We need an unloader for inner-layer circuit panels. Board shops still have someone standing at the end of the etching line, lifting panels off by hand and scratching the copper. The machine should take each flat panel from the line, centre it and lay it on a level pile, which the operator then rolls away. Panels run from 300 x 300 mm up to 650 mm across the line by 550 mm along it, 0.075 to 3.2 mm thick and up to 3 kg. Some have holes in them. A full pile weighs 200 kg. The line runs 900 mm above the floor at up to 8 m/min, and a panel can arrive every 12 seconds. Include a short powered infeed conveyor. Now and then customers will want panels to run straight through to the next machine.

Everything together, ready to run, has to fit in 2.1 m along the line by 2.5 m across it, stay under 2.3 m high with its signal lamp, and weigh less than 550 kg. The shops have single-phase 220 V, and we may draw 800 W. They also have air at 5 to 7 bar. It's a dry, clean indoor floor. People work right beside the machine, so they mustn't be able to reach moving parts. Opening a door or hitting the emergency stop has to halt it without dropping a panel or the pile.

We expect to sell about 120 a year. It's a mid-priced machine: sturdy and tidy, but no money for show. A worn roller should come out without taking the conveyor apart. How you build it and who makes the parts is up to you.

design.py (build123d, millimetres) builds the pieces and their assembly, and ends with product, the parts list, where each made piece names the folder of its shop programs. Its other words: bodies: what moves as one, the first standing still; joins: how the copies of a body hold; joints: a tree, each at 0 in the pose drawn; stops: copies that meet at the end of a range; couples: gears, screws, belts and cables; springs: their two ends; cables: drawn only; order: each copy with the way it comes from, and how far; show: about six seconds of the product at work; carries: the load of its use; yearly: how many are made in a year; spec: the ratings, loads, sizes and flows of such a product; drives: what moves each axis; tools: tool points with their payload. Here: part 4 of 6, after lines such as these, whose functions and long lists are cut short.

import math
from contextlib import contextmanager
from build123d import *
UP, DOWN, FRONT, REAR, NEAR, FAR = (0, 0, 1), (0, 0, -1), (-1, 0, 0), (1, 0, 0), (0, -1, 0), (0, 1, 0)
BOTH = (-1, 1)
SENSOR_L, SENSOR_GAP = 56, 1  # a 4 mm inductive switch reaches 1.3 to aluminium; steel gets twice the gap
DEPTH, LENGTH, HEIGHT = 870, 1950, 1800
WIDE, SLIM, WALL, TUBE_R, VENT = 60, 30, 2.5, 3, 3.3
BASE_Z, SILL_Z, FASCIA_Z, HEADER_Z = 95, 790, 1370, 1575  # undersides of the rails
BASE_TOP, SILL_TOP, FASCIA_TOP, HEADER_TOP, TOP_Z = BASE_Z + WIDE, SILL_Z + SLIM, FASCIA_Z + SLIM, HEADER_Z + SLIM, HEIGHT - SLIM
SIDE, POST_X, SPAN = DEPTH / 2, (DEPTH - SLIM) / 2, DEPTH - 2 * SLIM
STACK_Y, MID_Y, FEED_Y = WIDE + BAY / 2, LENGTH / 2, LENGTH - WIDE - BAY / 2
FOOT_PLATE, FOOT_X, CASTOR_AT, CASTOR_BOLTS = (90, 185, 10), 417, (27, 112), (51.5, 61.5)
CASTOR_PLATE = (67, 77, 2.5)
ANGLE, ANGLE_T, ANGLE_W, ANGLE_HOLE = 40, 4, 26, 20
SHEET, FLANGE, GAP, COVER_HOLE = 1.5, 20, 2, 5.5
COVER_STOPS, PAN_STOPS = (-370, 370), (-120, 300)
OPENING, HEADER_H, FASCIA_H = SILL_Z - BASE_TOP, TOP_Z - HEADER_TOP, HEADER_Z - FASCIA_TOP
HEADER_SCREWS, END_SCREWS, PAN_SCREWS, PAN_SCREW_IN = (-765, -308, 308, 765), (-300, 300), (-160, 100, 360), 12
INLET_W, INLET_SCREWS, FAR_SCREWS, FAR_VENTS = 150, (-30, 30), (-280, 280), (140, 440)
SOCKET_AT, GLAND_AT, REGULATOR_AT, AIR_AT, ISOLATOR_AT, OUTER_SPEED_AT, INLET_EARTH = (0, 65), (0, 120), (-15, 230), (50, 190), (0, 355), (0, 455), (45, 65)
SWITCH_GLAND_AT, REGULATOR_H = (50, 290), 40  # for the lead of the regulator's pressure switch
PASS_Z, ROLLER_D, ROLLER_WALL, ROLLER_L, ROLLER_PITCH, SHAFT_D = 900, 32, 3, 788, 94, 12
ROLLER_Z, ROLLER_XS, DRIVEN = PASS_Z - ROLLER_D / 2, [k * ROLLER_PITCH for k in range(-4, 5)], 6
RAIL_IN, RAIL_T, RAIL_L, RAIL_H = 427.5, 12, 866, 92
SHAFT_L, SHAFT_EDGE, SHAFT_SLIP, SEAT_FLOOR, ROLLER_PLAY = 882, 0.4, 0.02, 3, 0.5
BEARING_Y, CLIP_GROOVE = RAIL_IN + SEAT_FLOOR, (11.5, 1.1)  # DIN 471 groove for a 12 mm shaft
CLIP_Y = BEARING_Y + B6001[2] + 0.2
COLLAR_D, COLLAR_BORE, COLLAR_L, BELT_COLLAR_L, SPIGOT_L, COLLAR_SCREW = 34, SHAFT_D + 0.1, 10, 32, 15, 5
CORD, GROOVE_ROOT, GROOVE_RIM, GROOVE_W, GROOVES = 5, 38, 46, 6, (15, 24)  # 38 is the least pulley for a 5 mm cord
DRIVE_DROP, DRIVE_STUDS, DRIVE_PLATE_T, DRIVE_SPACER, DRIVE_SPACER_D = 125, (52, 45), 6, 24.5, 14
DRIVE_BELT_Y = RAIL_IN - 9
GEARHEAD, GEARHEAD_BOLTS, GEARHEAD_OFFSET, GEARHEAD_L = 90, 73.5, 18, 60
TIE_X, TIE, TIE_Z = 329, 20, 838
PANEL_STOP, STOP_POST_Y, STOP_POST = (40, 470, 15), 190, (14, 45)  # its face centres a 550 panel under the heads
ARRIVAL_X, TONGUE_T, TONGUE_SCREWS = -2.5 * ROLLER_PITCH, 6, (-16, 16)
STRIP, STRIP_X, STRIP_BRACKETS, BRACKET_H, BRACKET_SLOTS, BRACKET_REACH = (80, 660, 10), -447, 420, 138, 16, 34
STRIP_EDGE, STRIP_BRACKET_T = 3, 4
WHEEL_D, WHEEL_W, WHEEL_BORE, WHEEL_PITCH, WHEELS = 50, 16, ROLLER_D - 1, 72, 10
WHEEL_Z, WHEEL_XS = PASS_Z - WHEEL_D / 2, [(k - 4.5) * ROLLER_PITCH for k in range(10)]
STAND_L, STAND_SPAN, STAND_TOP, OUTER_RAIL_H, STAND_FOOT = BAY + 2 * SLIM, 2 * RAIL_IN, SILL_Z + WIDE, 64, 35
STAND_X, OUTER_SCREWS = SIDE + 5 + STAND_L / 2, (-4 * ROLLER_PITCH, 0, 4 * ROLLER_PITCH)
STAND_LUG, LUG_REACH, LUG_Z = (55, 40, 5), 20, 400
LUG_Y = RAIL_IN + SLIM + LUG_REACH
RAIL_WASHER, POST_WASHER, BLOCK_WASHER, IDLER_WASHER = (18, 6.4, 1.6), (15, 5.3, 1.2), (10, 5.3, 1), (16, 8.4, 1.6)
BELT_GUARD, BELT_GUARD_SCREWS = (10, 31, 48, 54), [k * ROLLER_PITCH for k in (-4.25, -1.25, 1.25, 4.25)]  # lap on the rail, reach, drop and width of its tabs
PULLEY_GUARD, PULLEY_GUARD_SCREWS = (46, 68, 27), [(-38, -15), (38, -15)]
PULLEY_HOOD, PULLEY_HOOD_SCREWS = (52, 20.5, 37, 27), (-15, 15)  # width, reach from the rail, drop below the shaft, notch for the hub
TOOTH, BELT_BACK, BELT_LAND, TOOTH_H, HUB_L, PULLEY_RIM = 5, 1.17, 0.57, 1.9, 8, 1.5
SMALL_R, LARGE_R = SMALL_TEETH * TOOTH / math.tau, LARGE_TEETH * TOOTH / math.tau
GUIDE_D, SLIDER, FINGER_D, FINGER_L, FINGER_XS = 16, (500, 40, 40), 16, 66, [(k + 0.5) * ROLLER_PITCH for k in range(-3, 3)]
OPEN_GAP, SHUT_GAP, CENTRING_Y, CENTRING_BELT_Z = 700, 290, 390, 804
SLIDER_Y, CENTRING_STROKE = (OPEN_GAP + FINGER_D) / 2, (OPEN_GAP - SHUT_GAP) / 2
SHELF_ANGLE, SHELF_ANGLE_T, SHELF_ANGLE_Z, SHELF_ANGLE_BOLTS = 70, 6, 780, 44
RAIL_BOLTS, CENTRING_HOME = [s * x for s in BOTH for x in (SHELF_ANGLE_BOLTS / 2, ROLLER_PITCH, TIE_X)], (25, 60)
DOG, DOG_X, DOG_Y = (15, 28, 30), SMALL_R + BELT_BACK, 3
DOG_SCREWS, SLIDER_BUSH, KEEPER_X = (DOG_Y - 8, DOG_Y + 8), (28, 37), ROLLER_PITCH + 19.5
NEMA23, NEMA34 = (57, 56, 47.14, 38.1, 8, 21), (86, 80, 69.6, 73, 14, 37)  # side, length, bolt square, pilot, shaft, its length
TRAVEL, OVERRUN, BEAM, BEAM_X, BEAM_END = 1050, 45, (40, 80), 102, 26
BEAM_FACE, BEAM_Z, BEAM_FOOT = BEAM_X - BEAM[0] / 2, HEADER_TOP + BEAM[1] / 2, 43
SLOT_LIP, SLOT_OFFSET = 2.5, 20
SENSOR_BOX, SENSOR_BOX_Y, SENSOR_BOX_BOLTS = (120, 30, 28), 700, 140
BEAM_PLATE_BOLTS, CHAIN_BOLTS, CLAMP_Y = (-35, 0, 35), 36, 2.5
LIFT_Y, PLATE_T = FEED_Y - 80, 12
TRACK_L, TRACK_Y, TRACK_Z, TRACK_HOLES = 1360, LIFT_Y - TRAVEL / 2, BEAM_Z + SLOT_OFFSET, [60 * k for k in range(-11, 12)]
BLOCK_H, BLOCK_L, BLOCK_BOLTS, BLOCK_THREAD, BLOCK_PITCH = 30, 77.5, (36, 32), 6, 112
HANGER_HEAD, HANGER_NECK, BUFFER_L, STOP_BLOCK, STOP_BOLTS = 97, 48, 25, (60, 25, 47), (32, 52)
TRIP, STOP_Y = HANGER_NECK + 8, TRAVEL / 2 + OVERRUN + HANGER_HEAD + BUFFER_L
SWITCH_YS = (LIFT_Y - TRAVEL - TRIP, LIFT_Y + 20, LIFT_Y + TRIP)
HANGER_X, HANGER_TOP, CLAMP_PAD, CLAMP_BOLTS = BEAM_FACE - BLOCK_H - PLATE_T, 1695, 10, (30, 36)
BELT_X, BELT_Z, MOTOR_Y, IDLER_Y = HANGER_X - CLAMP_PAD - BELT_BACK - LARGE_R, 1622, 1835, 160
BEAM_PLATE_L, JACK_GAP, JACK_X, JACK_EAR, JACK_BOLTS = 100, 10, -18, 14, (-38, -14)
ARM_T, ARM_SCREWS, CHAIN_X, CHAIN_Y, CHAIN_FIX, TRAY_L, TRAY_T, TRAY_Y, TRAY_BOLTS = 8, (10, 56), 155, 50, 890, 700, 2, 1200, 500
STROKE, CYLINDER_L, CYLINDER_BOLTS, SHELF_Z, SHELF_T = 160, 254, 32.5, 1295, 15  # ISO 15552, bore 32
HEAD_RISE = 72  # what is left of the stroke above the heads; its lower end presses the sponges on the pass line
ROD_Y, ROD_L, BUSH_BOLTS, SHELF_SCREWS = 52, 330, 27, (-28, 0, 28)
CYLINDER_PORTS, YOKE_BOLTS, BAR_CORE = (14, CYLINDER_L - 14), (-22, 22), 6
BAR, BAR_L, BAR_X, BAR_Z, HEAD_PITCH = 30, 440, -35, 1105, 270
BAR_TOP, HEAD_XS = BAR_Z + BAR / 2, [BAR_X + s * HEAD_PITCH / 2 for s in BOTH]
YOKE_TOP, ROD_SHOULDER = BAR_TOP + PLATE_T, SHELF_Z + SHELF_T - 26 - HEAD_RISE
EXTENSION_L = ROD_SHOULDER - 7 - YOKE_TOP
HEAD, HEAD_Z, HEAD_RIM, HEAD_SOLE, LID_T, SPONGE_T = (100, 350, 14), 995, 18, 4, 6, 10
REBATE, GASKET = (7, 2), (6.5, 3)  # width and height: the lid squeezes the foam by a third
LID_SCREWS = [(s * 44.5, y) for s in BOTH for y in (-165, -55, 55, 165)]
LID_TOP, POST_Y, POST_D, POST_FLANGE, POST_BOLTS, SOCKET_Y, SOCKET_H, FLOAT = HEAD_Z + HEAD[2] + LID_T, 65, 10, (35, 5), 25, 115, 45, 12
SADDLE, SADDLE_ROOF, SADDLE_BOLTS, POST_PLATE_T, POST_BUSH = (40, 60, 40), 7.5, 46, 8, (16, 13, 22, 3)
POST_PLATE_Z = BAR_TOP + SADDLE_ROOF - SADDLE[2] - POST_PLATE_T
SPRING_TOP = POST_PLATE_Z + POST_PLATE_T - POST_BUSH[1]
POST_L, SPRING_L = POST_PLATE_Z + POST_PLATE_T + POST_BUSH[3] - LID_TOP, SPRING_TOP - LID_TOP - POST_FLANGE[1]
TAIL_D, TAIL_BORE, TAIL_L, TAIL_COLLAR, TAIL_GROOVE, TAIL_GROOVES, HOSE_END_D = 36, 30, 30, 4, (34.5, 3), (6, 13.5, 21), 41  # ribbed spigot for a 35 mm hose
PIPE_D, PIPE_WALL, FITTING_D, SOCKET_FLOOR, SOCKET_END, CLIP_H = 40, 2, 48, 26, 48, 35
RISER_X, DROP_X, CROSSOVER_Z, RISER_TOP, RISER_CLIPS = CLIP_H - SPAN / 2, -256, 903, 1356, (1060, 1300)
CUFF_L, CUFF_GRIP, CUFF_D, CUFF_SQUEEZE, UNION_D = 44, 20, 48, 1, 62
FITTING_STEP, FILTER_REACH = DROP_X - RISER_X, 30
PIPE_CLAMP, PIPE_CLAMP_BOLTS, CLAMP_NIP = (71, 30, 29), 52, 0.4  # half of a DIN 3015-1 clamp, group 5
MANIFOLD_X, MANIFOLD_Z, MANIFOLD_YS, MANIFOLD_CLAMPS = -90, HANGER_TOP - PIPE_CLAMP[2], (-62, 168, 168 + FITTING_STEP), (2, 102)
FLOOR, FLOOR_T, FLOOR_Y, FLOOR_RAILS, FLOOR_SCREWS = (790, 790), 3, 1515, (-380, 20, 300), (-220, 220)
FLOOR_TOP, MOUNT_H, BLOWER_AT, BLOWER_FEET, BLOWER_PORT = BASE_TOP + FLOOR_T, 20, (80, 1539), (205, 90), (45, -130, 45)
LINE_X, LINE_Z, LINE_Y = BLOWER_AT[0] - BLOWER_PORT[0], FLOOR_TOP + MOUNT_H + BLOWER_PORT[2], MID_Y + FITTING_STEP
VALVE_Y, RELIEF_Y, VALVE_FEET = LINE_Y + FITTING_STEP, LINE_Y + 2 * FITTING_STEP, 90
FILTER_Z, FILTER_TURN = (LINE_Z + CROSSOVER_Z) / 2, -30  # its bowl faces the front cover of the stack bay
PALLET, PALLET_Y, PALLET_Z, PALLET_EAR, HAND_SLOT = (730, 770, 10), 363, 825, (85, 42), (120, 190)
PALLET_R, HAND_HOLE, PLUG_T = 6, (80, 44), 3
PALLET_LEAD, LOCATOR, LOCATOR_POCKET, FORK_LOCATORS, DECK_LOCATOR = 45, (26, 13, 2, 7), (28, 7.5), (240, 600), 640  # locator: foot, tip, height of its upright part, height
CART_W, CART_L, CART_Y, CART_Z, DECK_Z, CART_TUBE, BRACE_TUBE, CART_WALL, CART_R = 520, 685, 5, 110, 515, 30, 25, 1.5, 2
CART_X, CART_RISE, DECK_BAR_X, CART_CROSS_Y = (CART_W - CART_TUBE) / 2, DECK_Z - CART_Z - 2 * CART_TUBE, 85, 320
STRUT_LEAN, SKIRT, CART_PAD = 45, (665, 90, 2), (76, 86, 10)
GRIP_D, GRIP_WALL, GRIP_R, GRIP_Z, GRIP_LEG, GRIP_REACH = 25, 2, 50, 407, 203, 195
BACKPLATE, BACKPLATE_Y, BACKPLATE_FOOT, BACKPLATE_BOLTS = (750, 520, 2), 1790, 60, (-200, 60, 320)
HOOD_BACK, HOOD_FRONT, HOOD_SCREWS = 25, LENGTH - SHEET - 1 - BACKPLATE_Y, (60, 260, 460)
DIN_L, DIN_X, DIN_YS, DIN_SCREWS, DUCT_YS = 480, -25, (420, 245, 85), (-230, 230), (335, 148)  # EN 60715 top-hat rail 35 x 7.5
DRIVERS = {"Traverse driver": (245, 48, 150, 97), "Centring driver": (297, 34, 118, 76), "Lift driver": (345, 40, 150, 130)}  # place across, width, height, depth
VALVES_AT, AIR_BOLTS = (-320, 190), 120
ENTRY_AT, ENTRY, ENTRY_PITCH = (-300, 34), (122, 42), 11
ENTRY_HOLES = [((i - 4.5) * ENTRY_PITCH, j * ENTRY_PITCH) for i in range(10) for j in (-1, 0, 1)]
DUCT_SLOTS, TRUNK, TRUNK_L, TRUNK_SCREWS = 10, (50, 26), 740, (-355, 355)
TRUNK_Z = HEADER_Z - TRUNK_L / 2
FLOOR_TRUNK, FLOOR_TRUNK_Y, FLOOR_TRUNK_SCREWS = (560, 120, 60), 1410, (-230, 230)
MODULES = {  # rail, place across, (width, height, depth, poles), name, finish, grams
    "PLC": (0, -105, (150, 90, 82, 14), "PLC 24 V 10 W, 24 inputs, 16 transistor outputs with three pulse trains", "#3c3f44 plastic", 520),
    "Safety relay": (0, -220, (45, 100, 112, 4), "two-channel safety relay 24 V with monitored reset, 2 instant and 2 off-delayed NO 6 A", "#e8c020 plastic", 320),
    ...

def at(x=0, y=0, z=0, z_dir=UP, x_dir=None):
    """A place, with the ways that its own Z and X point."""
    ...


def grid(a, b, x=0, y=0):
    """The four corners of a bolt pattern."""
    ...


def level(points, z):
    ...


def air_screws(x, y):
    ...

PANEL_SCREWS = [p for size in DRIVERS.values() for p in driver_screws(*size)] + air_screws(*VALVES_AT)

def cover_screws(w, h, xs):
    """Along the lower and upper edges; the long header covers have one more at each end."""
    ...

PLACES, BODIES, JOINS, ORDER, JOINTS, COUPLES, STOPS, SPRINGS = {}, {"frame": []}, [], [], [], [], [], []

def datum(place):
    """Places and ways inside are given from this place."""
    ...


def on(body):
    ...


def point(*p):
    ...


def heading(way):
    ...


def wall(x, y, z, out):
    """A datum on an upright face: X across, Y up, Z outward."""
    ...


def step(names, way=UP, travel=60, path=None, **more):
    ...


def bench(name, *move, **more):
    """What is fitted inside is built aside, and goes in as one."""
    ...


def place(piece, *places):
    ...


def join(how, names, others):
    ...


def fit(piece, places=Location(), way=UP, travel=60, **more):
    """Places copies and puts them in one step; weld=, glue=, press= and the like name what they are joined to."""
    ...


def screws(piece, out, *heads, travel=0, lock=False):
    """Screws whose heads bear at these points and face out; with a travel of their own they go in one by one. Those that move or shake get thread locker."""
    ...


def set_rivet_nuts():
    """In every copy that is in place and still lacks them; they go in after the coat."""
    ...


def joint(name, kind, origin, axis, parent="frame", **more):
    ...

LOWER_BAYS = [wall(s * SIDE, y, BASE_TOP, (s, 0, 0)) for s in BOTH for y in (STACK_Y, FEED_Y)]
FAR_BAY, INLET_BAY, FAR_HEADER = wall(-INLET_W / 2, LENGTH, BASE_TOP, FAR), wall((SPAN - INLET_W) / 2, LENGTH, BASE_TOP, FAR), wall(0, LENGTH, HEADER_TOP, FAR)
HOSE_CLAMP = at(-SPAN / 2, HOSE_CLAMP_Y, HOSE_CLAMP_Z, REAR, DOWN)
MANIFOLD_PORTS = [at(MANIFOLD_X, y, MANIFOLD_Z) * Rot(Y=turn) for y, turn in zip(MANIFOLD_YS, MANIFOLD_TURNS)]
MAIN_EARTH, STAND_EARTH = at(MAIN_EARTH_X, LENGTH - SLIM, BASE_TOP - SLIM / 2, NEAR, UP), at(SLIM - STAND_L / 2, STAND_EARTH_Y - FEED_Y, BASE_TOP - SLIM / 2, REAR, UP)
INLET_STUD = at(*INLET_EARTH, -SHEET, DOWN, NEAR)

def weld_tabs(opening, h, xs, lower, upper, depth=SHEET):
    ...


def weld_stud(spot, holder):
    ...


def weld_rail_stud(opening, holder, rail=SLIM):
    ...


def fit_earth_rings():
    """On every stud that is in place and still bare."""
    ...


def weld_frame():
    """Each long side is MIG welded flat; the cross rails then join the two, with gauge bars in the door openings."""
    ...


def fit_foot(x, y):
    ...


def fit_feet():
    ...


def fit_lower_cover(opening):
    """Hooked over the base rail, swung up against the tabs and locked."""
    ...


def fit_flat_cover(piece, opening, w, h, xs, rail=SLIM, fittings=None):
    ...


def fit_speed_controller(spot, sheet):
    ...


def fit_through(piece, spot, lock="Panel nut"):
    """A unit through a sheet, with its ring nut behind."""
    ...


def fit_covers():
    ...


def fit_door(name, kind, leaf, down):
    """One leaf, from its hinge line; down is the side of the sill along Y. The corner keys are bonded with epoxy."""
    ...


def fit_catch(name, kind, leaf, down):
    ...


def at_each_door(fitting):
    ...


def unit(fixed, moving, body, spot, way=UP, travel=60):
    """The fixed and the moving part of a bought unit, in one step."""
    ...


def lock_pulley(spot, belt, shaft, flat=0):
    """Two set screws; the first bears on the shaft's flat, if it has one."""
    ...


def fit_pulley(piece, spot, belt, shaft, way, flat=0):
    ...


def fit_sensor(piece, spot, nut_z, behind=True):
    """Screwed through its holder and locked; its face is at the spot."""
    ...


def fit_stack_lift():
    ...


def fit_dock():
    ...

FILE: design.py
def cement(previous, piece, start, way, fitting=None, spot=None, reach=SOCKET_FLOOR):
    """A pipe that leaves the fitting at start, and the next fitting on its end; the glue is solvent cement."""
    length = fit(piece, at(*(Vector(start) + Vector(way) * reach), way), way, 30, glue=previous)
    return fit(fitting, spot, way, 30, glue=length) if fitting else length


def fit_cuff(holder, end, way):
    """A coupling on the blower's port; its second clip takes the pipe that follows."""
    with datum(at(*end, way, FRONT) * Pos(0, 0, -CUFF_GRIP)), bench("cuff on " + holder[0].lower(), UP, 30):
        cuff = fit("Hose cuff")
        fit("Hose clip", [at(z=CUFF_GRIP / 2), at(z=CUFF_L - CUFF_GRIP / 2)], clamp=cuff)
    join("clamp", cuff, holder)
    return cuff


def fit_hose_end(tail, shoulder):
    """The end of a hose, stretched over a ribbed spigot and clipped on its middle."""
    with datum(shoulder), bench("hose on " + tail[0].lower(), UP, TAIL_L + 2):
        end = fit("Hose end")
        fit("Hose end clip", at(z=TAIL_L / 2), clamp=end)
    join("clamp", end, tail)


def close_pipe_clamp(spot):
    """The second half and both screws."""
    h = 2 * PIPE_CLAMP[2]
    with datum(spot):
        half = fit("Pipe clamp half", at(0, 0, h, DOWN))
        screws("Cap screw M6x70", UP, *[(s * PIPE_CLAMP_BOLTS / 2, 0, h) for s in BOTH], lock=True)
    return half


def fit_vacuum():
    with bench("floor", path=[(0, 0, 40), (0, -60, 0), (-900, 0, 0)]):
        fit("Floor plate", at(0, FLOOR_Y, BASE_TOP))
        set_rivet_nuts()
    screws("Cap screw M6x20", UP, *[(x, FLOOR_Y + y, FLOOR_TOP) for x in FLOOR_SCREWS for y in FLOOR_RAILS], lock=True)
    feet = grid(*BLOWER_FEET, *BLOWER_AT)
    fit("Blower mount", [at(*p, FLOOR_TOP) for p in feet])
    blower = fit("Blower", at(*BLOWER_AT, FLOOR_TOP + MOUNT_H), path=[(0, 0, 40), (-700, 0, 0)])
    fit("Blower nut", [at(*p, FLOOR_TOP + MOUNT_H + 3) for p in feet], UP, 18)
    cuff = fit_cuff(blower, (LINE_X, BLOWER_AT[1] + BLOWER_PORT[1], LINE_Z), NEAR)
    last = fit("Relief valve", at(LINE_X, RELIEF_Y, LINE_Z), NEAR, 30, glue=fit("Pipe nipple", at(LINE_X, RELIEF_Y + SOCKET_FLOOR, LINE_Z, FAR), NEAR, 30, clamp=cuff))
    last = cement(last, "Pipe nipple", (LINE_X, RELIEF_Y, LINE_Z), NEAR, "Release valve", at(LINE_X, VALVE_Y, LINE_Z))
    screws("Cap screw M6x20", UP, *[(LINE_X + s * VALVE_FEET / 2, VALVE_Y, FLOOR_TOP + 6) for s in BOTH], lock=True)
    corners = [(LINE_X, VALVE_Y, LINE_Z), (LINE_X, LINE_Y, LINE_Z), (DROP_X, LINE_Y, LINE_Z), (DROP_X, MID_Y, LINE_Z), (DROP_X, MID_Y, CROSSOVER_Z), (RISER_X, MID_Y, CROSSOVER_Z)]
    ways = [NEAR, FRONT, NEAR, UP, FRONT, UP]
    for k, piece in enumerate(("Pipe nipple", "Floor pipe", "Pipe nipple")):
        last = cement(last, piece, corners[k], ways[k], "Pipe elbow", at(*corners[k + 1], ways[k + 1], tuple(-Vector(ways[k]))))
    last = cement(last, "Drop pipe", corners[3], UP, "Vacuum filter", Location((DROP_X, MID_Y, FILTER_Z), FILTER_TURN) * at(z_dir=NEAR))
    drop = fit("Drop pipe", at(DROP_X, MID_Y, FILTER_Z + FILTER_REACH + SOCKET_FLOOR), path=[(0, 0, 320), (0, -300, 0)], glue=last)
    with bench("crossover"):
        first = fit("Pipe elbow", at(*corners[4], FRONT, DOWN))
        last = cement(first, "Pipe nipple", corners[4], FRONT, "Pipe elbow", at(*corners[5], UP, REAR))
    join("glue", first, drop)
    clips = fit("Pipe clip", [at(-SPAN / 2, MID_Y, z, REAR, UP) for z in RISER_CLIPS], REAR)
    screws("Cap screw M5x18", REAR, *[(6 - SPAN / 2, MID_Y, z) for z in RISER_CLIPS], travel=60)
    riser = fit("Riser pipe", at(RISER_X, MID_Y, CROSSOVER_Z + SOCKET_FLOOR), path=[(0, 0, 385), (80, 0, 0), (0, -300, 0)], glue=last, clamp=clips)
    top = at(RISER_X, MID_Y, RISER_TOP)
    fit_hose_end(fit("Riser tail", top, glue=riser), top * Pos(0, 0, TAIL_COLLAR))
    fit("Pipe clamp half", HOSE_CLAMP, REAR)  # it takes the pull of the trailing hose off the riser
    close_pipe_clamp(HOSE_CLAMP)


PANEL = wall(0, BACKPLATE_Y, FLOOR_TOP, FAR)


def fit_controls():
    with datum(at(-ENTRY_AT[0], FLOOR_TRUNK_Y, FLOOR_TOP, UP, FAR)):
        fit("Floor trunk")
        screws("Button screw M4x12", UP, *[(x, 0, 1.5) for x in FLOOR_TRUNK_SCREWS])
    with datum(PANEL):
        with bench("control box", path=[(0, 40, 0), (0, 0, 400)]):
            plate = fit("Backplate")
            set_rivet_nuts()
            fit("Entry grommet", at(*ENTRY_AT), snap=plate)
            rails = fit("DIN rail", [at(DIN_X, y) for y in DIN_YS])
            screws("Button screw M4x12", UP, *[(DIN_X + x, y, 1) for x in DIN_SCREWS for y in DIN_YS])
            fit("Wiring duct", [at(DIN_X, y) for y in DUCT_YS])
            screws("Button screw M4x12", UP, *[(DIN_X + x, y, 1.5) for x in DIN_SCREWS for y in DUCT_YS])
            for piece, (row, x, *_) in MODULES.items():
                fit(piece, at(x, DIN_YS[row]), snap=[rails[row]])
            for piece, (x, *_) in DRIVERS.items():
                fit(piece, at(x, DIN_YS[0]))
            fit("Air valve", at(*VALVES_AT))
            screws("Button screw M4x16", UP, *level(PANEL_SCREWS, 3))
            fit("Control hood", at(), FAR, BACKPLATE[1])
            for s in BOTH:
                screws("Button screw M4x12", (s, 0, 0), *[(s * (BACKPLATE[0] / 2 + SHEET), y, -PAN_SCREW_IN) for y in HOOD_SCREWS])
        screws("Cap screw M6x16", FAR, *[(x, BACKPLATE[2], 20 - BACKPLATE_FOOT) for x in BACKPLATE_BOLTS])
    with datum(at(SPAN / 2, MID_Y, TRUNK_Z, FRONT, UP)):
        fit("Cable trunk")
        screws("Button screw M4x12", UP, *[(x, 0, 1.5) for x in TRUNK_SCREWS])


def fit_inlets():
    """What is worked by hand or wired to the outside stays on this panel when the far cover comes off."""
    with datum(INLET_BAY):
        with bench("inlet panel", UP, 120):
            panel = fit("Inlet panel")
            weld_stud(INLET_STUD, panel)
            set_rivet_nuts()
            fit_earth_rings()
            fit_speed_controller(OUTER_SPEED_AT, panel)
            fit_through("Mains isolator", at(*ISOLATOR_AT), "Button nut")
            for piece, spot in (("Cable gland", GLAND_AT), ("Air inlet", AIR_AT), ("Conveyor socket", SOCKET_AT), ("Cable gland", SWITCH_GLAND_AT)):
                fit_through(piece, at(*spot))
            fit("Air regulator", at(*REGULATOR_AT))
            screws("Button screw M4x16", UP, *level(air_screws(*REGULATOR_AT), 3))
        screws("Button screw M4x8", UP, *cover_screws(INLET_W, OPENING, INLET_SCREWS))


def close_base():
    fit_inlets()
    fit_flat_cover("Far cover", FAR_BAY, SPAN - INLET_W, OPENING, FAR_SCREWS)
    for opening in LOWER_BAYS:
        fit_lower_cover(opening)


def roller_names(drive, xs):
    return [drive if k == DRIVEN else f"{drive} {k + 1}" for k in range(len(xs))]


def fit_bearings(drive, xs, z, s, rail):
    """A row of 6001 bearings, pressed in from the rail's outer face."""
    for name, x in zip(roller_names(drive, xs), xs):
        join("press", unit("Roller bearing outer", "Roller bearing inner", name, at(x, s * BEARING_Y, z, (0, s, 0)), (0, s, 0))[:1], rail)


def fit_rollers(drive, xs, z, wheels=False):
    """Each roller drops in between its two spacers, and its shaft slides through; it comes out alone the same way."""
    names, collars = roller_names(drive, xs), []
    for k, (name, x) in enumerate(zip(names, xs)):
        with datum(at(x, 0, z)), joint(name, "hinge", (0, 0, 0), NEAR):
            fit("Short spacer", at(0, -BEARING_Y, 0, FAR), path=[(0, 10, 0), (0, 0, 60)])
            fit("Short spacer" if k == DRIVEN else "Long spacer", at(0, BEARING_Y - ROLLER_PLAY, 0, NEAR), path=[(0, -10, 0), (0, 0, 60)])
            with bench(name):
                sleeve_name = fit("Roller sleeve", at(0, -ROLLER_L / 2, 0, FAR))
                if wheels:
                    fit("Yellow wheel", [at(0, (j - (WHEELS - 1) / 2 + (k % 2 - 0.5) / 2) * WHEEL_PITCH, 0, FAR) for j in range(WHEELS)], FAR, ROLLER_L, press=sleeve_name)
                collars += fit("Belt collar", at(0, -ROLLER_L / 2, 0, NEAR, UP), NEAR, glue=sleeve_name)
                fit("Roller collar", at(0, ROLLER_L / 2, 0, FAR, UP), FAR, glue=sleeve_name)
                if k == DRIVEN:
                    fit("Roller pulley", at(0, DRIVE_BELT_Y, 0, FAR), FAR)
            shaft = fit("Roller shaft", at(z_dir=FAR), NEAR, SHAFT_L + SLIM)
            for s in BOTH:
                fit("Roller circlip", at(0, s * CLIP_Y, 0, (0, s, 0)), (0, s, 0), snap=shaft)
            screws("Set screw M5x10", UP, *[(0, s * (ROLLER_L / 2 + COLLAR_SCREW), SHAFT_D / 2 + 10) for s in BOTH])
            if k == DRIVEN:
                lock_pulley(at(0, DRIVE_BELT_Y, 0, FAR), 9, SHAFT_D)
    # The cord is laid round both collars and butt-welded there, 6 % short.
    belts = fit("Round belt", [at(x + ROLLER_PITCH / 2, -ROLLER_L / 2 - GROOVES[k % 2], z, FAR) for k, x in enumerate(xs[:-1])], in_place="wound")
    for k in [*range(DRIVEN - 1, -1, -1), *range(DRIVEN + 1, len(xs))]:
        lead = k + 1 if k < DRIVEN else k - 1
        COUPLES.append({"follows": names[k], "drive": names[lead], "between": [collars[k], collars[lead]], "belt": belts[min(k, lead)]})


DRIVE_FACE = RAIL_IN - DRIVE_SPACER - DRIVE_PLATE_T


def fit_roller_motor(drive, x, z, screw):
    studs = [(s * DRIVE_STUDS[0] / 2, DRIVE_DROP - DRIVE_STUDS[1]) for s in BOTH]
    with datum(wall(x, DRIVE_FACE, z - DRIVE_DROP, FAR)):
        fit("Drive spacer", [at(*p, DRIVE_PLATE_T) for p in studs], NEAR)
        with bench(drive + " drive", NEAR, 120):
            fit("Drive plate")
            unit("Conveyor motor", "Conveyor motor shaft", drive + " motor", at(), DOWN)
            screws("Cap screw M6x70", DOWN, *level(grid(GEARHEAD_BOLTS, GEARHEAD_BOLTS, 0, -GEARHEAD_OFFSET), -GEARHEAD_L), lock=True)
            with joint(drive + " motor", "hinge", (0, 0, 0), DOWN):
                fit_pulley("Roller pulley", at(z=DRIVE_BELT_Y - DRIVE_FACE), 9, SHAFT_D, UP, 1)
        screws(screw, DOWN, *studs, lock=True)


def fit_roller_belt(drive, x, z, hood, top):
    driving, driven = (f"Roller pulley-{len(PLACES['Roller pulley']) - k}" for k in (1, 0))
    with datum(wall(x, DRIVE_FACE, z - DRIVE_DROP, FAR)):
        belt = fit("Roller drive belt", at(0, 0, DRIVE_BELT_Y - DRIVE_FACE, UP, FAR), in_place="wound")
        fit("Pulley guard", at(z=DRIVE_PLATE_T))
        screws("Button screw M4x6", UP, *level(PULLEY_GUARD_SCREWS, DRIVE_PLATE_T + SHEET))
    fit(hood, at(x, RAIL_IN, top), UP, 80)
    screws("Button screw M4x10", UP, *[(x + u, RAIL_IN + BELT_GUARD[0] / 2, top + SHEET) for u in PULLEY_HOOD_SCREWS])
    COUPLES.append({"follows": drive + " motor", "drive": drive, "between": [driving, driven], "belt": belt[0]})


def fit_belt_guard(piece, z):
    fit(piece, at(0, -RAIL_IN, z))
    screws("Button screw M4x10", UP, *[(x, -RAIL_IN - BELT_GUARD[0] / 2, z + SHEET) for x in BELT_GUARD_SCREWS])


def fit_clapper(name, s):
    """A bar with six pins on two ball bushes, and the dog that ties it to one run of the belt."""
    with datum(at(0, s * SLIDER_Y, TIE_Z, UP, (-s, 0, 0))), joint(name, "slide", (ROLLER_PITCH, 0, 0), FAR, range=[0, CENTRING_STROKE]), bench(name, (0, -s, 0), 850):
        fit("Clapper bar", wall(0, 0, 0, FAR))
        fit("Slider bush", [at(t * ROLLER_PITCH, SLIDER[2] / 2, 0, NEAR) for t in BOTH], FAR)
        fit("Keeper washer", [at(t * KEEPER_X, SLIDER[2] / 2, 0, FAR) for t in BOTH], FAR)
        screws("Cap screw M5x10", FAR, *[(t * KEEPER_X, SLIDER[2] / 2 + POST_WASHER[2], 0) for t in BOTH])
        fit("Clapper pin", [at(x, 0, SLIDER[1] / 2) for x in FINGER_XS])
        screws("Cap screw M6x50", DOWN, *[(x, 0, 6.5 - SLIDER[1] / 2) for x in FINGER_XS])
        fit("Belt dog", at(-DOG_X, DOG_Y, CENTRING_BELT_Z - TIE_Z, UP, FRONT), DOWN)
        screws("Cap screw M5x50", UP, *[(-DOG_X - DOG[0] / 2, y, SLIDER[1] / 2) for y in DOG_SCREWS])


def fit_panel_stop():
    """The rollers run each panel up against it, whatever their speed; it is unscrewed when panels are to pass on over the bridge strip."""
    top = TIE_Z + TIE / 2
    posts = [(-TIE_X, s * STOP_POST_Y) for s in BOTH]
    fit("Sensor tongue", at(-TIE_X, 0, top))
    screws("Cap screw M5x18", UP, *[(-TIE_X, y, top + TONGUE_T) for y in TONGUE_SCREWS])
    for x, z in ((TIE_X, top), (ARRIVAL_X, top + TONGUE_T)):
        fit_sensor("Photo sensor", at(x, 0, TIE_Z + 36), z - TIE_Z - 36, False)
    fit("Stop post", [at(*p, top) for p in posts])
    fit("Panel stop", at(-TIE_X, 0, top + STOP_POST[1]))
    screws("Cap screw M6x80", DOWN, *level(posts, top - TIE), lock=True)


def fit_conveyor():
    clappers = (("centring", -1), ("far clapper", 1))
    belt_t = BELT_BACK + BELT_LAND + TOOTH_H
    with datum(at(0, FEED_Y)):
        with bench("conveyor", path=[(0, 0, 200), (1000, 0, 0)]):
            fit_bearings("rollers", ROLLER_XS, ROLLER_Z, -1, fit("Near rail", wall(0, -RAIL_IN, SILL_TOP, NEAR)))
            fit("Tie bar", [at(s * TIE_X, 0, TIE_Z) for s in BOTH], FAR)
            fit("Centring shaft", [at(s * ROLLER_PITCH, -RAIL_IN, TIE_Z, FAR) for s in BOTH], FAR)
            fit("Centring motor angle", at(0, -RAIL_IN, SHELF_ANGLE_Z), FAR)
            screws("Cap screw M6x16", NEAR, *[(x, -RAIL_IN - RAIL_T + 6, TIE_Z) for x in RAIL_BOLTS])
            for name, s in clappers:
                fit_clapper(name, s)
            with bench("far rail", FAR, 220):
                fit_bearings("rollers", ROLLER_XS, ROLLER_Z, 1, fit("Far rail", wall(0, RAIL_IN, SILL_TOP, FAR)))
                fit_roller_motor("rollers", ROLLER_XS[DRIVEN], ROLLER_Z, "Cap screw M6x40")
            with datum(at(0, CENTRING_Y)), bench("centring idler", path=[(0, 0, -80)]):
                fit("Centring idler angle", at(0, RAIL_IN - CENTRING_Y, SHELF_ANGLE_Z, UP, FRONT))
                joint("centring idler", "hinge", (0, 0, CENTRING_BELT_Z), UP)
                unit("Centring idler axle", "Centring idler", "centring idler", at(z=CENTRING_BELT_Z))
                screws("Cap screw M8x45", UP, (0, 0, CENTRING_BELT_Z + 9), lock=True)
                fit("Idler washer", at(0, 0, SHELF_ANGLE_Z, DOWN), DOWN)
                fit("Idler nut", at(0, 0, SHELF_ANGLE_Z - IDLER_WASHER[2], DOWN), DOWN)
                face = TIE_Z - SLIDER[1] / 2 - SENSOR_GAP
                fit_sensor("Home switch", at(-CENTRING_HOME[0], RAIL_IN - CENTRING_Y - CENTRING_HOME[1], face), SHELF_ANGLE_Z - face)
            screws("Cap screw M6x16", FAR, *[(x, RAIL_IN + RAIL_T - 6, TIE_Z) for x in RAIL_BOLTS])
            with datum(at(0, -CENTRING_Y)):
                with bench("centring motor", DOWN):
                    unit("Centring motor", "Centring motor shaft", "centring motor", at(z=SHELF_ANGLE_Z))
                    with joint("centring motor", "hinge", (0, 0, SHELF_ANGLE_Z), UP):
                        fit_pulley("Centring pulley", at(z=CENTRING_BELT_Z), 9, NEMA23[4], UP, 0.5)
                screws("Cap screw M4x10", DOWN, *level(grid(NEMA23[2], NEMA23[2]), SHELF_ANGLE_Z - 5), lock=True)
            fit("Centring belt", at(0, -CENTRING_Y, CENTRING_BELT_Z, UP, FAR), in_place="wound")  # endless: laid round the idler before its axle screw goes in
            for name, s in clappers:
                with on(name), datum(wall(s * (DOG_X - belt_t), s * (SLIDER_Y - DOG_Y), CENTRING_BELT_Z, (-s, 0, 0))):
                    fit("Centring belt clamp", at(), path=[(0, 0, 3), (60, 0, 0), (0, -50, 0)])
                    screws("Cap screw M4x25", DOWN, *[(0, t * 9, -belt_t - DOG[0]) for t in BOTH], travel=30)
            fit_panel_stop()
            fit_rollers("rollers", ROLLER_XS, ROLLER_Z)
            fit_roller_belt("rollers", ROLLER_XS[DRIVEN], ROLLER_Z, "Pulley hood", SILL_TOP + RAIL_H)
            fit_belt_guard("Belt guard", SILL_TOP + RAIL_H)
            for s in BOTH:
                fit("Angle bracket", [at(t * POST_X, s * RAIL_IN, SILL_TOP, UP, (-s, 0, 0)) for t in BOTH], (0, -s, 0))
                screws("Cap screw M6x12", (0, -s, 0), *[(t * POST_X, s * (RAIL_IN - ANGLE_T), SILL_TOP + ANGLE_HOLE) for t in BOTH], travel=60)
        screws("Cap screw M6x20", UP, *level(grid(2 * POST_X, 2 * (RAIL_IN - ANGLE_HOLE)), SILL_TOP + ANGLE_T), travel=22)
    COUPLES.append({"follows": "centring motor", "drive": "centring", "ratio": -math.degrees(1 / SMALL_R), "between": ["Centring pulley-1", "Centring belt clamp-1"], "belt": "Centring belt-1"})
    COUPLES.append({"follows": "far clapper", "drive": "centring", "ratio": 1, "between": ["Centring belt clamp-2", "Centring belt clamp-1"], "belt": "Centring belt-1"})
    COUPLES.append({"follows": "centring idler", "drive": "centring motor", "between": ["Centring idler-1", "Centring pulley-1"], "belt": "Centring belt-1"})


def fit_bridge():
    top = PASS_Z - 1 - STRIP[2]
    slots = [s * STRIP_BRACKETS / 2 + t * BRACKET_SLOTS / 2 for s in BOTH for t in BOTH]
    with datum(wall(-SIDE, FEED_Y, top, FRONT)):
        fit("Strip bracket", [at(s * STRIP_BRACKETS / 2) for s in BOTH])
        screws("Button screw M4x16", UP, *[(x, SILL_Z + SLIM / 2 - top, STRIP_BRACKET_T) for x in slots])
    fit("Bridge strip", at(STRIP_X, FEED_Y, top))
    screws("Button screw M4x12", DOWN, *[(8 - SIDE - BRACKET_REACH, FEED_Y + y, top - STRIP_BRACKET_T) for y in slots])

def fit_outer_conveyor():  # it stands on its own feet; two lugs hold it in line with the cabinet, and its motor plugs in there
    x, y, top = (STAND_L - SLIM) / 2, RAIL_IN + SLIM / 2, STAND_TOP - WIDE / 2
    with datum(at(STAND_X, FEED_Y)), bench("outer conveyor", REAR):
        sides, end = [wall(0, s * (RAIL_IN + SLIM), BASE_TOP, (0, s, 0)) for s in BOTH], wall(STAND_L / 2, 0, BASE_TOP, REAR)
        crossing = []
        for s, side in zip(BOTH, sides):
            posts = fit("Stand post", at(-x, s * y, (STAND_TOP + BASE_Z) / 2), FAR, weld=crossing[:2])
            rails = fit("Base rail", at(0, s * y, BASE_Z + WIDE / 2), FAR, weld=posts) + fit("Stand top rail", at(0, s * y, top, UP, (s, 0, 0)), FAR, weld=posts)
            posts += fit("Stand post", at(x, s * y, (STAND_TOP + BASE_Z) / 2), FAR, weld=rails + crossing[2:])
            weld_tabs(side, OPENING, COVER_STOPS, rails[:1], rails[1:], FLANGE)
            weld_rail_stud(side, rails[:1])
            fit("Stand lug", at(SIDE - STAND_X, s * LUG_Y, LUG_Z, REAR, (0, -s, 0)), FRONT, weld=posts[:1])
            for t, leg in zip(BOTH, posts):
                fit("Stand foot plate", at(t * (x - STAND_FOOT), s * (y - STAND_FOOT), BASE_Z), DOWN, weld=[leg, rails[0]])
                if s < 0:
                    crossing += fit("Stand cross rail", [at(t * x, 0, z, UP, FAR) for z in (BASE_Z + WIDE / 2, top)], FAR, weld=[leg])
        weld_tabs(end, OPENING, END_SCREWS, crossing[2:3], crossing[3:])
        weld_rail_stud(end, crossing[2:3])
        weld_stud(STAND_EARTH, crossing[:1])
        set_rivet_nuts()
        fit_earth_rings()
        for p in grid(2 * (x - STAND_FOOT), 2 * (y - STAND_FOOT)):
            fit_foot(*p)
        for s, name in zip(BOTH, ("near outer rail", "far outer rail")):
            with bench(name):
                fit_bearings("outer rollers", WHEEL_XS, WHEEL_Z, s, fit("Outer rail", wall(0, s * RAIL_IN, STAND_TOP, (0, s, 0))))
        bolts = [(u, s * y) for u in OUTER_SCREWS for s in BOTH]
        fit("Rail washer", [at(*p, STAND_TOP + OUTER_RAIL_H) for p in bolts])
        screws("Cap screw M6x80", UP, *level(bolts, STAND_TOP + OUTER_RAIL_H + RAIL_WASHER[2]), lock=True)
        fit_roller_motor("outer rollers", WHEEL_XS[DRIVEN], WHEEL_Z, "Cap screw M6x45")
        fit_rollers("outer rollers", WHEEL_XS, WHEEL_Z, wheels=True)
        fit_roller_belt("outer rollers", WHEEL_XS[DRIVEN], WHEEL_Z, "Outer pulley hood", STAND_TOP + OUTER_RAIL_H)
        fit_belt_guard("Outer belt guard", STAND_TOP + OUTER_RAIL_H)
        for side in sides:
            fit_lower_cover(side)
        fit_flat_cover("Stand end cover", end, STAND_SPAN, OPENING, END_SCREWS)
    ties = [(FEED_Y + s * LUG_Y, LUG_Z) for s in BOTH]
    fit("Rail washer", [at(SIDE + STAND_LUG[2], *p, REAR) for p in ties], REAR)
    screws("Cap screw M6x25", REAR, *[(SIDE + STAND_LUG[2] + RAIL_WASHER[2], *p) for p in ties], lock=True)


def fit_traverse():
    low, back = BEAM_Z - SLOT_OFFSET, BEAM_FACE + BEAM[0]
    feet, tray = (BEAM_FOOT, LENGTH - BEAM_FOOT), [TRAY_Y + s * TRAY_BOLTS / 2 for s in BOTH]
    box = [SENSOR_BOX_Y + s * SENSOR_BOX_BOLTS / 2 for s in BOTH]
    stops = [TRACK_Y + s * STOP_Y for s in BOTH]
    jack = MOTOR_Y - BEAM_PLATE_L / 2 - JACK_GAP
    plates = [y + u for y in (IDLER_Y, MOTOR_Y) for u in BEAM_PLATE_BOLTS] + [jack + u for u in JACK_BOLTS]
    with bench("beam", path=[(0, 0, 25), (0, 2000, 0)]):
        fit("Beam", wall(BEAM_X, MID_Y, BEAM_Z, FAR))
        fit("Nut strip", at(BEAM_FACE, TRACK_Y, TRACK_Z, FRONT), NEAR, 1500)
        for s, y in zip(BOTH, stops):
            fit("Slot nut", [at(BEAM_FACE, y + s * u, TRACK_Z, FRONT) for u in STOP_BOLTS], (0, s, 0), 500)
        fit("Slot nut", [at(BEAM_FACE, y, low, FRONT) for y in feet] + [at(back, y, low, REAR) for y in (*feet, *tray)]
            + [at(back, y, TRACK_Z, REAR) for y in box] + [at(BEAM_X, y, HEADER_TOP, DOWN, FAR) for y in (*plates, *SWITCH_YS)], FAR, LENGTH)
        with joint("traverse", "slide", (BEAM_FACE - 12, LIFT_Y, TRACK_Z), NEAR, range=[-OVERRUN, TRAVEL + OVERRUN]):
            blocks = place("Rail block", *[at(BEAM_FACE, LIFT_Y + s * BLOCK_PITCH / 2, TRACK_Z, FRONT) for s in BOTH])
        step(place("Profile rail", at(BEAM_FACE, TRACK_Y, TRACK_Z, FRONT)) + blocks, FRONT)
        heads = [at(BEAM_FACE - 9, TRACK_Y + y, TRACK_Z, FRONT) for y in TRACK_HOLES]
        fit("Cap screw M5x18", heads[:-4], FRONT, 40)
        fit("Cap screw M5x18", heads[-4:], FRONT, 40, aside={name: [0, -TRAVEL / 2, 0] for name in blocks})
        for s, y, end in zip(BOTH, stops, ("near", "far")):
            with datum(at(BEAM_FACE, y, TRACK_Z, FRONT, (0, s, 0))):
                with bench(end + " stop"):
                    fit("Stop block")
                    buffer = fit("Rubber buffer", at(0, 0, BLOCK_H + PLATE_T / 2, FRONT), FRONT)
                screws("Cap screw M6x55", UP, *[(u, 0, STOP_BLOCK[2]) for u in STOP_BOLTS], lock=True)
            STOPS.append({"joint": "traverse", "at": TRAVEL + OVERRUN if s < 0 else -OVERRUN, "between": ["Hanger plate-1"] + buffer})
    for s, x in zip(BOTH, (BEAM_FACE, back)):
        fit("Angle bracket", [at(x, y, HEADER_TOP, UP, (0, -s, 0)) for y in feet], (s, 0, 0))
        screws("Cap screw M6x20", UP, *[(x + s * ANGLE_HOLE, y, HEADER_TOP + ANGLE_T) for y in feet], lock=True)
        screws("Cap screw M6x12", (s, 0, 0), *[(x + s * ANGLE_T, y, low) for y in feet], lock=True)
    fit("Sensor box", at(back, SENSOR_BOX_Y, TRACK_Z, REAR), REAR)
    screws("Cap screw M6x12", REAR, *[(back + 4, y, TRACK_Z) for y in box])
    with bench("chain tray", path=[(20, 0, 0), (0, 0, 40), (400, 0, 0)]):
        fit("Chain tray", at(back, TRAY_Y, HEADER_TOP))
        set_rivet_nuts()
    screws("Button screw M6x10", REAR, *[(back + TRAY_T, y, low) for y in tray])
    fit("Chain end", at(CHAIN_X, CHAIN_FIX, HEADER_TOP + TRAY_T))
    screws("Button screw M4x16", UP, *[(CHAIN_X + s * CHAIN_BOLTS / 2, CHAIN_FIX, HEADER_TOP + TRAY_T + 4) for s in BOTH], lock=True)
    fit("Idler plate", at(BELT_X, IDLER_Y, HEADER_TOP), DOWN)
    fit("Motor plate", at(BELT_X, MOTOR_Y, HEADER_TOP - PLATE_T, DOWN), DOWN)
    with bench("belt jack", DOWN):
        fit("Jack block", at(BEAM_X, jack, HEADER_TOP))
        screws("Cap screw M6x30", NEAR, (BEAM_X + JACK_X, jack + JACK_GAP - 30, HEADER_TOP - PLATE_T / 2), lock=True)
    screws("Cap screw M6x20", DOWN, *[(BEAM_X, y, HEADER_TOP - PLATE_T) for y in plates], travel=60, lock=True)
    with datum(at(BELT_X, MOTOR_Y)):
        with bench("traverse motor", DOWN, 200):
            unit("Traverse motor", "Traverse motor shaft", "traverse motor", at(z=HEADER_TOP - PLATE_T))
            with joint("traverse motor", "hinge", (0, 0, HEADER_TOP - PLATE_T), UP):
                fit_pulley("Traverse pulley", at(z=BELT_Z), 25, NEMA34[4], UP)
        screws("Cap screw M6x20", DOWN, *level(grid(NEMA34[2], NEMA34[2]), HEADER_TOP - PLATE_T - 9), travel=130, lock=True)
    with datum(at(BELT_X, IDLER_Y)):
        joint("traverse idler", "hinge", (0, 0, BELT_Z), UP)
        unit("Traverse idler axle", "Traverse idler", "traverse idler", at(z=BELT_Z))
        screws("Cap screw M8x45", UP, (0, 0, BELT_Z + 17), lock=True)
    fit("Traverse belt", at(BELT_X, IDLER_Y, BELT_Z, UP, FAR), in_place="wound")  # endless: slipped on before the motor plate is jacked along its slot
    for piece, y in zip(("Limit switch", "Home switch", "Limit switch"), SWITCH_YS):
        with datum(at(BEAM_FACE, y, HEADER_TOP, DOWN, FAR)):
            fit("Sensor bracket")
            screws("Cap screw M6x12", UP, (0, ANGLE_HOLE, ANGLE_T), travel=70)
            fit(piece, at(0, SENSOR_GAP - BLOCK_H, ANGLE_HOLE, NEAR), path=[(0, 75, 0), (0, 0, 60)])
            fit("Sensor nut", at(0, 0, ANGLE_HOLE, NEAR), path=[(0, -35, 0), (0, 0, 60)])
    COUPLES.append({"follows": "traverse motor", "drive": "traverse", "ratio": -math.degrees(1 / LARGE_R), "between": ["Traverse pulley-1", "Traverse belt clamp-1"], "belt": "Traverse belt-1"})
    COUPLES.append({"follows": "traverse idler", "drive": "traverse motor", "between": ["Traverse idler-1", "Traverse pulley-1"], "belt": "Traverse belt-1"})


def fit_carriage():
    rods = [(0, s * ROD_Y) for s in BOTH]
    with datum(at(0, LIFT_Y)), on("traverse"):
        fit("Hanger plate", wall(HANGER_X, 0, SHELF_Z, REAR), DOWN, 150)
        bolts = [p for s in BOTH for p in grid(*BLOCK_BOLTS, s * BLOCK_PITCH / 2, TRACK_Z)]
        fit("Block washer", [at(HANGER_X, *p, FRONT) for p in bolts], FRONT, 20)
        screws("Cap screw M5x18", FRONT, *[(HANGER_X - BLOCK_WASHER[2], *p) for p in bolts])
        with datum(wall(HANGER_X, CLAMP_Y, BELT_Z, FRONT)):
            tips = CLAMP_PAD + BELT_BACK + BELT_LAND + TOOTH_H
            fit("Clamp pad", at(), NEAR)
            fit("Traverse belt clamp", at(z=tips), path=[(0, 0, 4), (0, -60, 0)])
            screws("Cap screw M5x30", UP, *level(grid(*CLAMP_BOLTS), tips + 6))
        with bench("lift cylinder", FRONT):
            fit("Cylinder shelf", at(z=SHELF_Z))
            with joint("head lift", "slide", (0, 0, SHELF_Z), DOWN, "traverse", range=[-HEAD_RISE, STROKE - HEAD_RISE]):
                piston = place("Piston rod", at(z=SHELF_Z + SHELF_T - HEAD_RISE))
            step(place("Air cylinder", at(z=SHELF_Z + SHELF_T)) + piston, UP, 130)
            screws("Cap screw M6x25", DOWN, *level(grid(CYLINDER_BOLTS, CYLINDER_BOLTS), SHELF_Z))
            fit("Flow control", [at(-23.5, 0, SHELF_Z + SHELF_T + z, FRONT, NEAR) for z in CYLINDER_PORTS], FRONT)
            fit("Guide bush", [at(*p, SHELF_Z) for p in rods], DOWN, 80)
            screws("Cap screw M4x16", DOWN, *[q for p in rods for q in level(grid(BUSH_BOLTS, BUSH_BOLTS, *p), SHELF_Z - 6)])
        screws("Cap screw M6x25", REAR, *[(HANGER_X + PLATE_T, y, SHELF_Z + SHELF_T / 2) for y in SHELF_SCREWS])
        with bench("service arm", UP, 300):
            fit("Service arm", at(z=HANGER_TOP))
            fit("Chain end", at(CHAIN_X, CHAIN_Y, HANGER_TOP + ARM_T))
            screws("Button screw M4x10", UP, *[(CHAIN_X + s * CHAIN_BOLTS / 2, CHAIN_Y, HANGER_TOP + ARM_T + 4) for s in BOTH])
            clamps, corners = [at(MANIFOLD_X, y, HANGER_TOP, DOWN) for y in MANIFOLD_CLAMPS], [(MANIFOLD_X, y, MANIFOLD_Z) for y in MANIFOLD_YS]
            main = fit("Manifold pipe", at(MANIFOLD_X, MANIFOLD_YS[0] + SOCKET_FLOOR, MANIFOLD_Z, FAR), DOWN, clamp=fit("Pipe clamp half", clamps, DOWN))
            for spot in clamps:
                join("clamp", main, close_pipe_clamp(spot))
            fittings = [fit("Pipe elbow", at(*corners[0], DOWN, FAR), NEAR, glue=main), fit("Pipe tee", MANIFOLD_PORTS[1], FAR, glue=main)]
            fittings.append(cement(fittings[1], "Pipe nipple", corners[1], FAR, "Pipe elbow", at(*corners[2], DOWN, NEAR)))
            mouth = at(0, 0, -SOCKET_END, DOWN, FRONT)
            for fitting, port in zip(fittings, MANIFOLD_PORTS):
                with datum(port):
                    fit_hose_end(fit("Hose tail", mouth, DOWN, glue=fitting), mouth * Pos(0, 0, TAIL_COLLAR))
        screws("Cap screw M5x20", UP, *[(HANGER_X + PLATE_T / 2, y, HANGER_TOP + ARM_T) for y in ARM_SCREWS])
        with on("head lift"):
            fit("Rod nut", at(z=YOKE_TOP + EXTENSION_L), DOWN)
            fit("Rod extension", at(z=YOKE_TOP), DOWN)
            fit("Guide rod", [at(*p, YOKE_TOP) for p in rods], UP, 240)
            with bench("suction frame", DOWN, 40):
                fit_heads()
            screws("Cap screw M8x25", DOWN, *level(rods + [(0, 0)], BAR_TOP))
    STOPS.extend({"joint": "head lift", "at": z, "between": ["Piston rod-1", "Air cylinder-1"]} for z in (-HEAD_RISE, STROKE - HEAD_RISE))


def fit_heads():
    posts = [(0, s * POST_Y) for s in BOTH]
    with datum(at(0, FEED_Y - LIFT_Y)):
        bar = fit("Crossbar", at(BAR_X, 0, BAR_Z, REAR))
        fit("Slot nut", [at(x, 0, BAR_TOP) for x in (*HEAD_XS, *YOKE_BOLTS)], REAR, BAR_L)
        fit("Yoke plate", at(0, LIFT_Y - FEED_Y, BAR_TOP))
        screws("Cap screw M6x20", UP, *[(x, 0, YOKE_TOP) for x in YOKE_BOLTS])
        for s, x, name in zip(BOTH, HEAD_XS, ("front head", "rear head")):
            fit("Crossbar cap", at(BAR_X + s * BAR_L / 2, 0, BAR_Z, (s, 0, 0)), (s, 0, 0), press=bar)
            with datum(at(x, 0, 0, UP, (-s, 0, 0))):
                fit("Saddle", at(z=POST_PLATE_Z + POST_PLATE_T))
                fit("Star knob", at(z=BAR_TOP + SADDLE_ROOF))
                plate = fit("Post plate", at(z=POST_PLATE_Z), DOWN)
                screws("Cap screw M5x20", DOWN, *[(0, t * SADDLE_BOLTS / 2, POST_PLATE_Z) for t in BOTH])
                bushes = fit("Post bush", [at(*p, POST_PLATE_Z + POST_PLATE_T) for p in posts], press=plate)
                with joint(name, "slide", (0, POST_Y, POST_PLATE_Z), UP, "head lift", range=[0, FLOAT]):
                    with bench(name, DOWN):
                        body = fit("Suction body", at(z=HEAD_Z))
                        fit("Suction sponge", at(z=HEAD_Z), DOWN, glue=body)
                        fit("Lid gasket", at(z=HEAD_Z + HEAD[2] - REBATE[1]), glue=body)
                        lid = fit("Suction lid", at(z=LID_TOP))
                        screws("Button screw M4x12", UP, *level(LID_SCREWS, LID_TOP))
                        fit_hose_end(fit("Hose socket", at(0, SOCKET_Y, LID_TOP), glue=lid), at(0, SOCKET_Y, LID_TOP + SOCKET_H, UP, FAR))
                        stems = fit("Head post", [at(*p, LID_TOP) for p in posts])
                        screws("Cap screw M4x12", UP, *level(grid(POST_BOLTS, 2 * POST_Y), LID_TOP + POST_FLANGE[1]))
                        coils = fit("Head spring", [at(*p, SPRING_TOP - SPRING_L) for p in posts], UP, 80)
                    washers = fit("Post washer", [at(*p, LID_TOP + POST_L) for p in posts])
                    screws("Cap screw M5x10", UP, *level(posts, LID_TOP + POST_L + POST_WASHER[2]))
                SPRINGS.extend({"copy": coil, "from": [name, point(*p, SPRING_TOP - SPRING_L)], "to": ["head lift", point(*p, SPRING_TOP)]} for coil, p in zip(coils, posts))
                STOPS.append({"joint": name, "at": 0, "between": [washers[0], bushes[0]]})
                STOPS.append({"joint": name, "at": FLOAT, "between": [stems[0], bushes[0]]})


def leaning(x, y, z, lean):
    """The middle of a brace that leans toward +Y."""
    return at(x, y, z, REAR, (0, math.sin(math.radians(lean)), math.cos(math.radians(lean))))


def fit_trolley():
    near, far, low, high = CART_Y + CART_TUBE / 2, CART_Y + CART_L - CART_TUBE / 2, CART_Z + CART_TUBE / 2, DECK_Z - CART_TUBE / 2
    tip = CART_Y + CART_L - PLUG_T
    with joint("trolley", "slide", (0, near, low), NEAR, range=[0, 800], comes_out=True), bench("trolley", NEAR, 800):
        cross = fit("Trolley cross bar", at(0, CART_CROSS_Y, low))
        sides = [fit("Trolley side rail", at(s * CART_X, (near + far) / 2, low, UP, (0, s, 0)), weld=cross) for s in BOTH]
        ends = [fit("Trolley end rail", at(0, y, low, UP, way), weld=sides[0] + sides[1]) for y, way in ((near, REAR), (far, FRONT))]
        posts = [fit("Trolley post", at(s * CART_X, near, (low + high) / 2, REAR, UP), weld=side + ends[0]) for s, side in zip(BOTH, sides)]
        head = fit("Trolley end rail", at(0, near, high), weld=posts[0] + posts[1])
        for s, side, leg in zip(BOTH, sides, posts):
            out = (s, 0, 0)
            bar = fit("Deck bar", at(s * DECK_BAR_X, (CART_Y + CART_TUBE + tip) / 2, high, UP, FAR), weld=head)
            rail = fit("Deck side rail", at(s * CART_X, (near + tip) / 2, high, (0, 0, s), FAR), weld=head + leg)
            fit("Deck strut", leaning(s * DECK_BAR_X, CART_CROSS_Y + CART_RISE / 2 * math.tan(math.radians(STRUT_LEAN)), (low + high) / 2, STRUT_LEAN), out, weld=cross + bar)
            back_leg = fit("Trolley post", at(s * CART_X, far - 2 * PLUG_T, (low + high) / 2, REAR, UP), out, weld=side + rail)
            fit("Trolley skirt", at(s * CART_W / 2, (near + far) / 2, CART_Z + 10 + SKIRT[1] / 2, out), out, weld=side + leg + back_leg)
        handle = fit("Trolley handle", at(0, CART_Y - GRIP_D / 2, GRIP_Z), NEAR, weld=posts[0] + posts[1])
        fit("Handle cap", [at(s * CART_X, CART_Y - GRIP_D / 2, GRIP_Z, DOWN) for s in BOTH], DOWN, weld=handle)
        fit("Latch plate", at(0, CART_Y + CART_L, low, FAR), FAR, weld=ends[1])
        corners = grid(CART_W - CART_PAD[0], CART_L - CART_PAD[1], 0, (near + far) / 2)
        for k, s in enumerate(BOTH):
            fit("Deck locator", at(s * CART_X, DECK_LOCATOR, DECK_Z), weld=[f"Deck side rail-{k + 1}"])
        for k, p in enumerate(corners):
            fit("Castor pad", at(*p, CART_Z - CART_PAD[2]), DOWN, weld=sides[k // 2] + ends[k % 2])
        for k, p in enumerate(corners):
            with datum(at(*p, CART_Z - CART_PAD[2], UP, FRONT if k % 2 else REAR)):
                kind = "Trolley" if k % 2 else "Braked"
                step(place(kind + " castor fork", at()) + place(kind + " castor wheel", at()), DOWN)
                screws("Cap screw M8x12", DOWN, *level(grid(*CASTOR_BOLTS), -CASTOR_PLATE[2]), travel=14)
        for k, s in enumerate(BOTH):
            for piece, x in (("Deck bar", DECK_BAR_X), ("Deck side rail", CART_X)):
                fit("Tube plug", at(s * x, tip, high, FAR), FAR, press=[f"{piece}-{k + 1}"])
    with on("stack lift"):
        fit("Pallet", at(0, PALLET_Y, PALLET_Z), path=[(0, 0, 10), (0, -800, 0)], rests=["Fork tread-1", "Fork tread-2"])


with bench("welded frame"):
    weld_frame()
set_rivet_nuts()
fit_earth_rings()
fit_feet()
at_each_door(fit_catch)
fit_dock()
fit_stack_lift()
fit_vacuum()
fit_controls()
close_base()
fit_conveyor()
fit_traverse()
fit_carriage()
fit_covers()
at_each_door(fit_door)
fit_bridge()
fit_outer_conveyor()
fit_trolley()

CABLES = []
POWER, SIGNAL, AIR, EARTH, HOSE = "black rubber", "grey plastic", "#3c78d0 plastic", "#7fb020 plastic", "#7d7a84 plastic"
LOOMS = [  # leads in the control box, from module and pole to module and pole; each has its return, and those to the terminal row a core for every way
    ("Breakers", 2, "Drive contactor", 0), ("Breakers", 3, "Control supply", 0), ("Drive contactor", 2, "Motor supply", 0), ("Control supply", 3, "Terminal row", 25),
    ("Blower contactor", 2, "Terminal row", 32), ("Conveyor relays", 3, "Terminal row", 29), ("PLC", 5, "Terminal row", 10), ("PLC", 6, "Terminal row", 22),
    ("Breakers", 3, "Blower contactor", 0), ("Drive contactor", 1, "Lift driver", 0), ("Drive contactor", 0, "Conveyor relays", 0),
    ("Motor supply", 3, "Traverse driver", 0), ("Motor supply", 5, "Centring driver", 0), ("Control supply", 2, "PLC", 4), ("Control supply", 0, "Safety relay", 3),
    ("Safety relay", 2, "Drive contactor", 3), ("Drive contactor", 2, "Safety relay", 2),  # delayed contacts to the coil, and the mirror contact back
    ("Safety relay", 0, "Air valve", 0), ("Safety relay", 3, "PLC", 0),  # instant contacts: the 24 V of both solenoids, and the stop signal
    ("PLC", 1, "Blower contactor", 3), ("PLC", 2, "Conveyor relays", 5), ("PLC", 8, "Traverse driver", 1), ("PLC", 9, "Traverse driver", 2),
    ("PLC", 10, "Centring driver", 1), ("PLC", 11, "Centring driver", 2), ("PLC", 12, "Lift driver", 1), ("PLC", 13, "Lift driver", 2), ("PLC", 3, "Air valve", 1), ("PLC", 7, "Air valve", 2),
]


def lead(d, finish, *corners, body="frame"):
    """Straight runs between the corners, with bends of four diameters."""
    points = [Vector(*p) for p in corners]
    ways = [(b - a).normalized() for a, b in zip(points, points[1:])]
    room = [(b - a).length / (1 if k in (0, len(ways) - 1) else 2) - 0.5 for k, (a, b) in enumerate(zip(points, points[1:]))]
    through = [(points[0], ways[0])]
    for k, corner in enumerate(points[1:-1]):
        bend = min(4 * d, room[k], room[k + 1])
        through += [(corner - ways[k] * bend, ways[k]), (corner + ways[k + 1] * bend, ways[k + 1])]
    flexing(d, finish, *[(body, p, way) for p, way in [*through, (points[-1], ways[-1])]])


def flexing(d, finish, *through):
    CABLES.append({"d": d, "finish": finish, "through": [[body, point(*p), heading(Vector(way).normalized())] for body, p, way in through]})


def route(d, finish, start, *moves, body="frame"):
    """A lead that runs along the axes; each move names an axis and where the run ends on it, or two for a slanted run."""
    corners = [list(start)]
    for axis, value in zip(moves[::2], moves[1::2]):
        corners.append(list(corners[-1]))
        for name, end in zip(axis, value if len(axis) > 1 else [value]):
            corners[-1]["xyz".index(name)] = end
    lead(d, finish, *corners, body=body)


def terminal(module, pole, row=-1, depth=26):
    """A screw terminal on the upper (1) or lower (-1) edge of a module, in line with a slot of the duct."""
    if module in DRIVERS:
        x, y = DRIVERS[module][0] + 6 * pole - 10, DIN_YS[0] + row * (DRIVERS[module][2] / 2 - 13)
    elif module == "Air valve":
        x, y = VALVES_AT[0] + 6 * pole - 6, VALVES_AT[1] + row * 52
    else:
        rail, middle, (w, h, _, poles), *_ = MODULES[module]
        x, y = DIN_X + DUCT_SLOTS * math.floor((middle - w / 2 + (pole + 0.5) * w / poles - DIN_X) / DUCT_SLOTS + 0.5), DIN_YS[rail] + row * h / 2
    return -x, BACKPLATE_Y + depth, FLOOR_TOP + y


def outgoing(way, d, finish, start, *moves, inside=()):
    """A lead that leaves the control box through one way of the grommet plate, in line with the floor trunk."""
    x, y = ENTRY_HOLES[way]
    route(d, finish, start, *inside, "z", FLOOR_TOP + ENTRY_AT[1] + y, "x", -ENTRY_AT[0] - x, "y", BACKPLATE_Y - 18, *moves)


DUCT_END = DIN_L / 2 - DIN_X + 22
ROUND_RAILS = ("z", FLOOR_TOP + DUCT_YS[0], "x", DUCT_END)
MOTOR_BOX_Y, MOTOR_BOX_DROP = FEED_Y + DRIVE_FACE - GEARHEAD_L - 40, DRIVE_DROP + GEARHEAD_OFFSET + 24
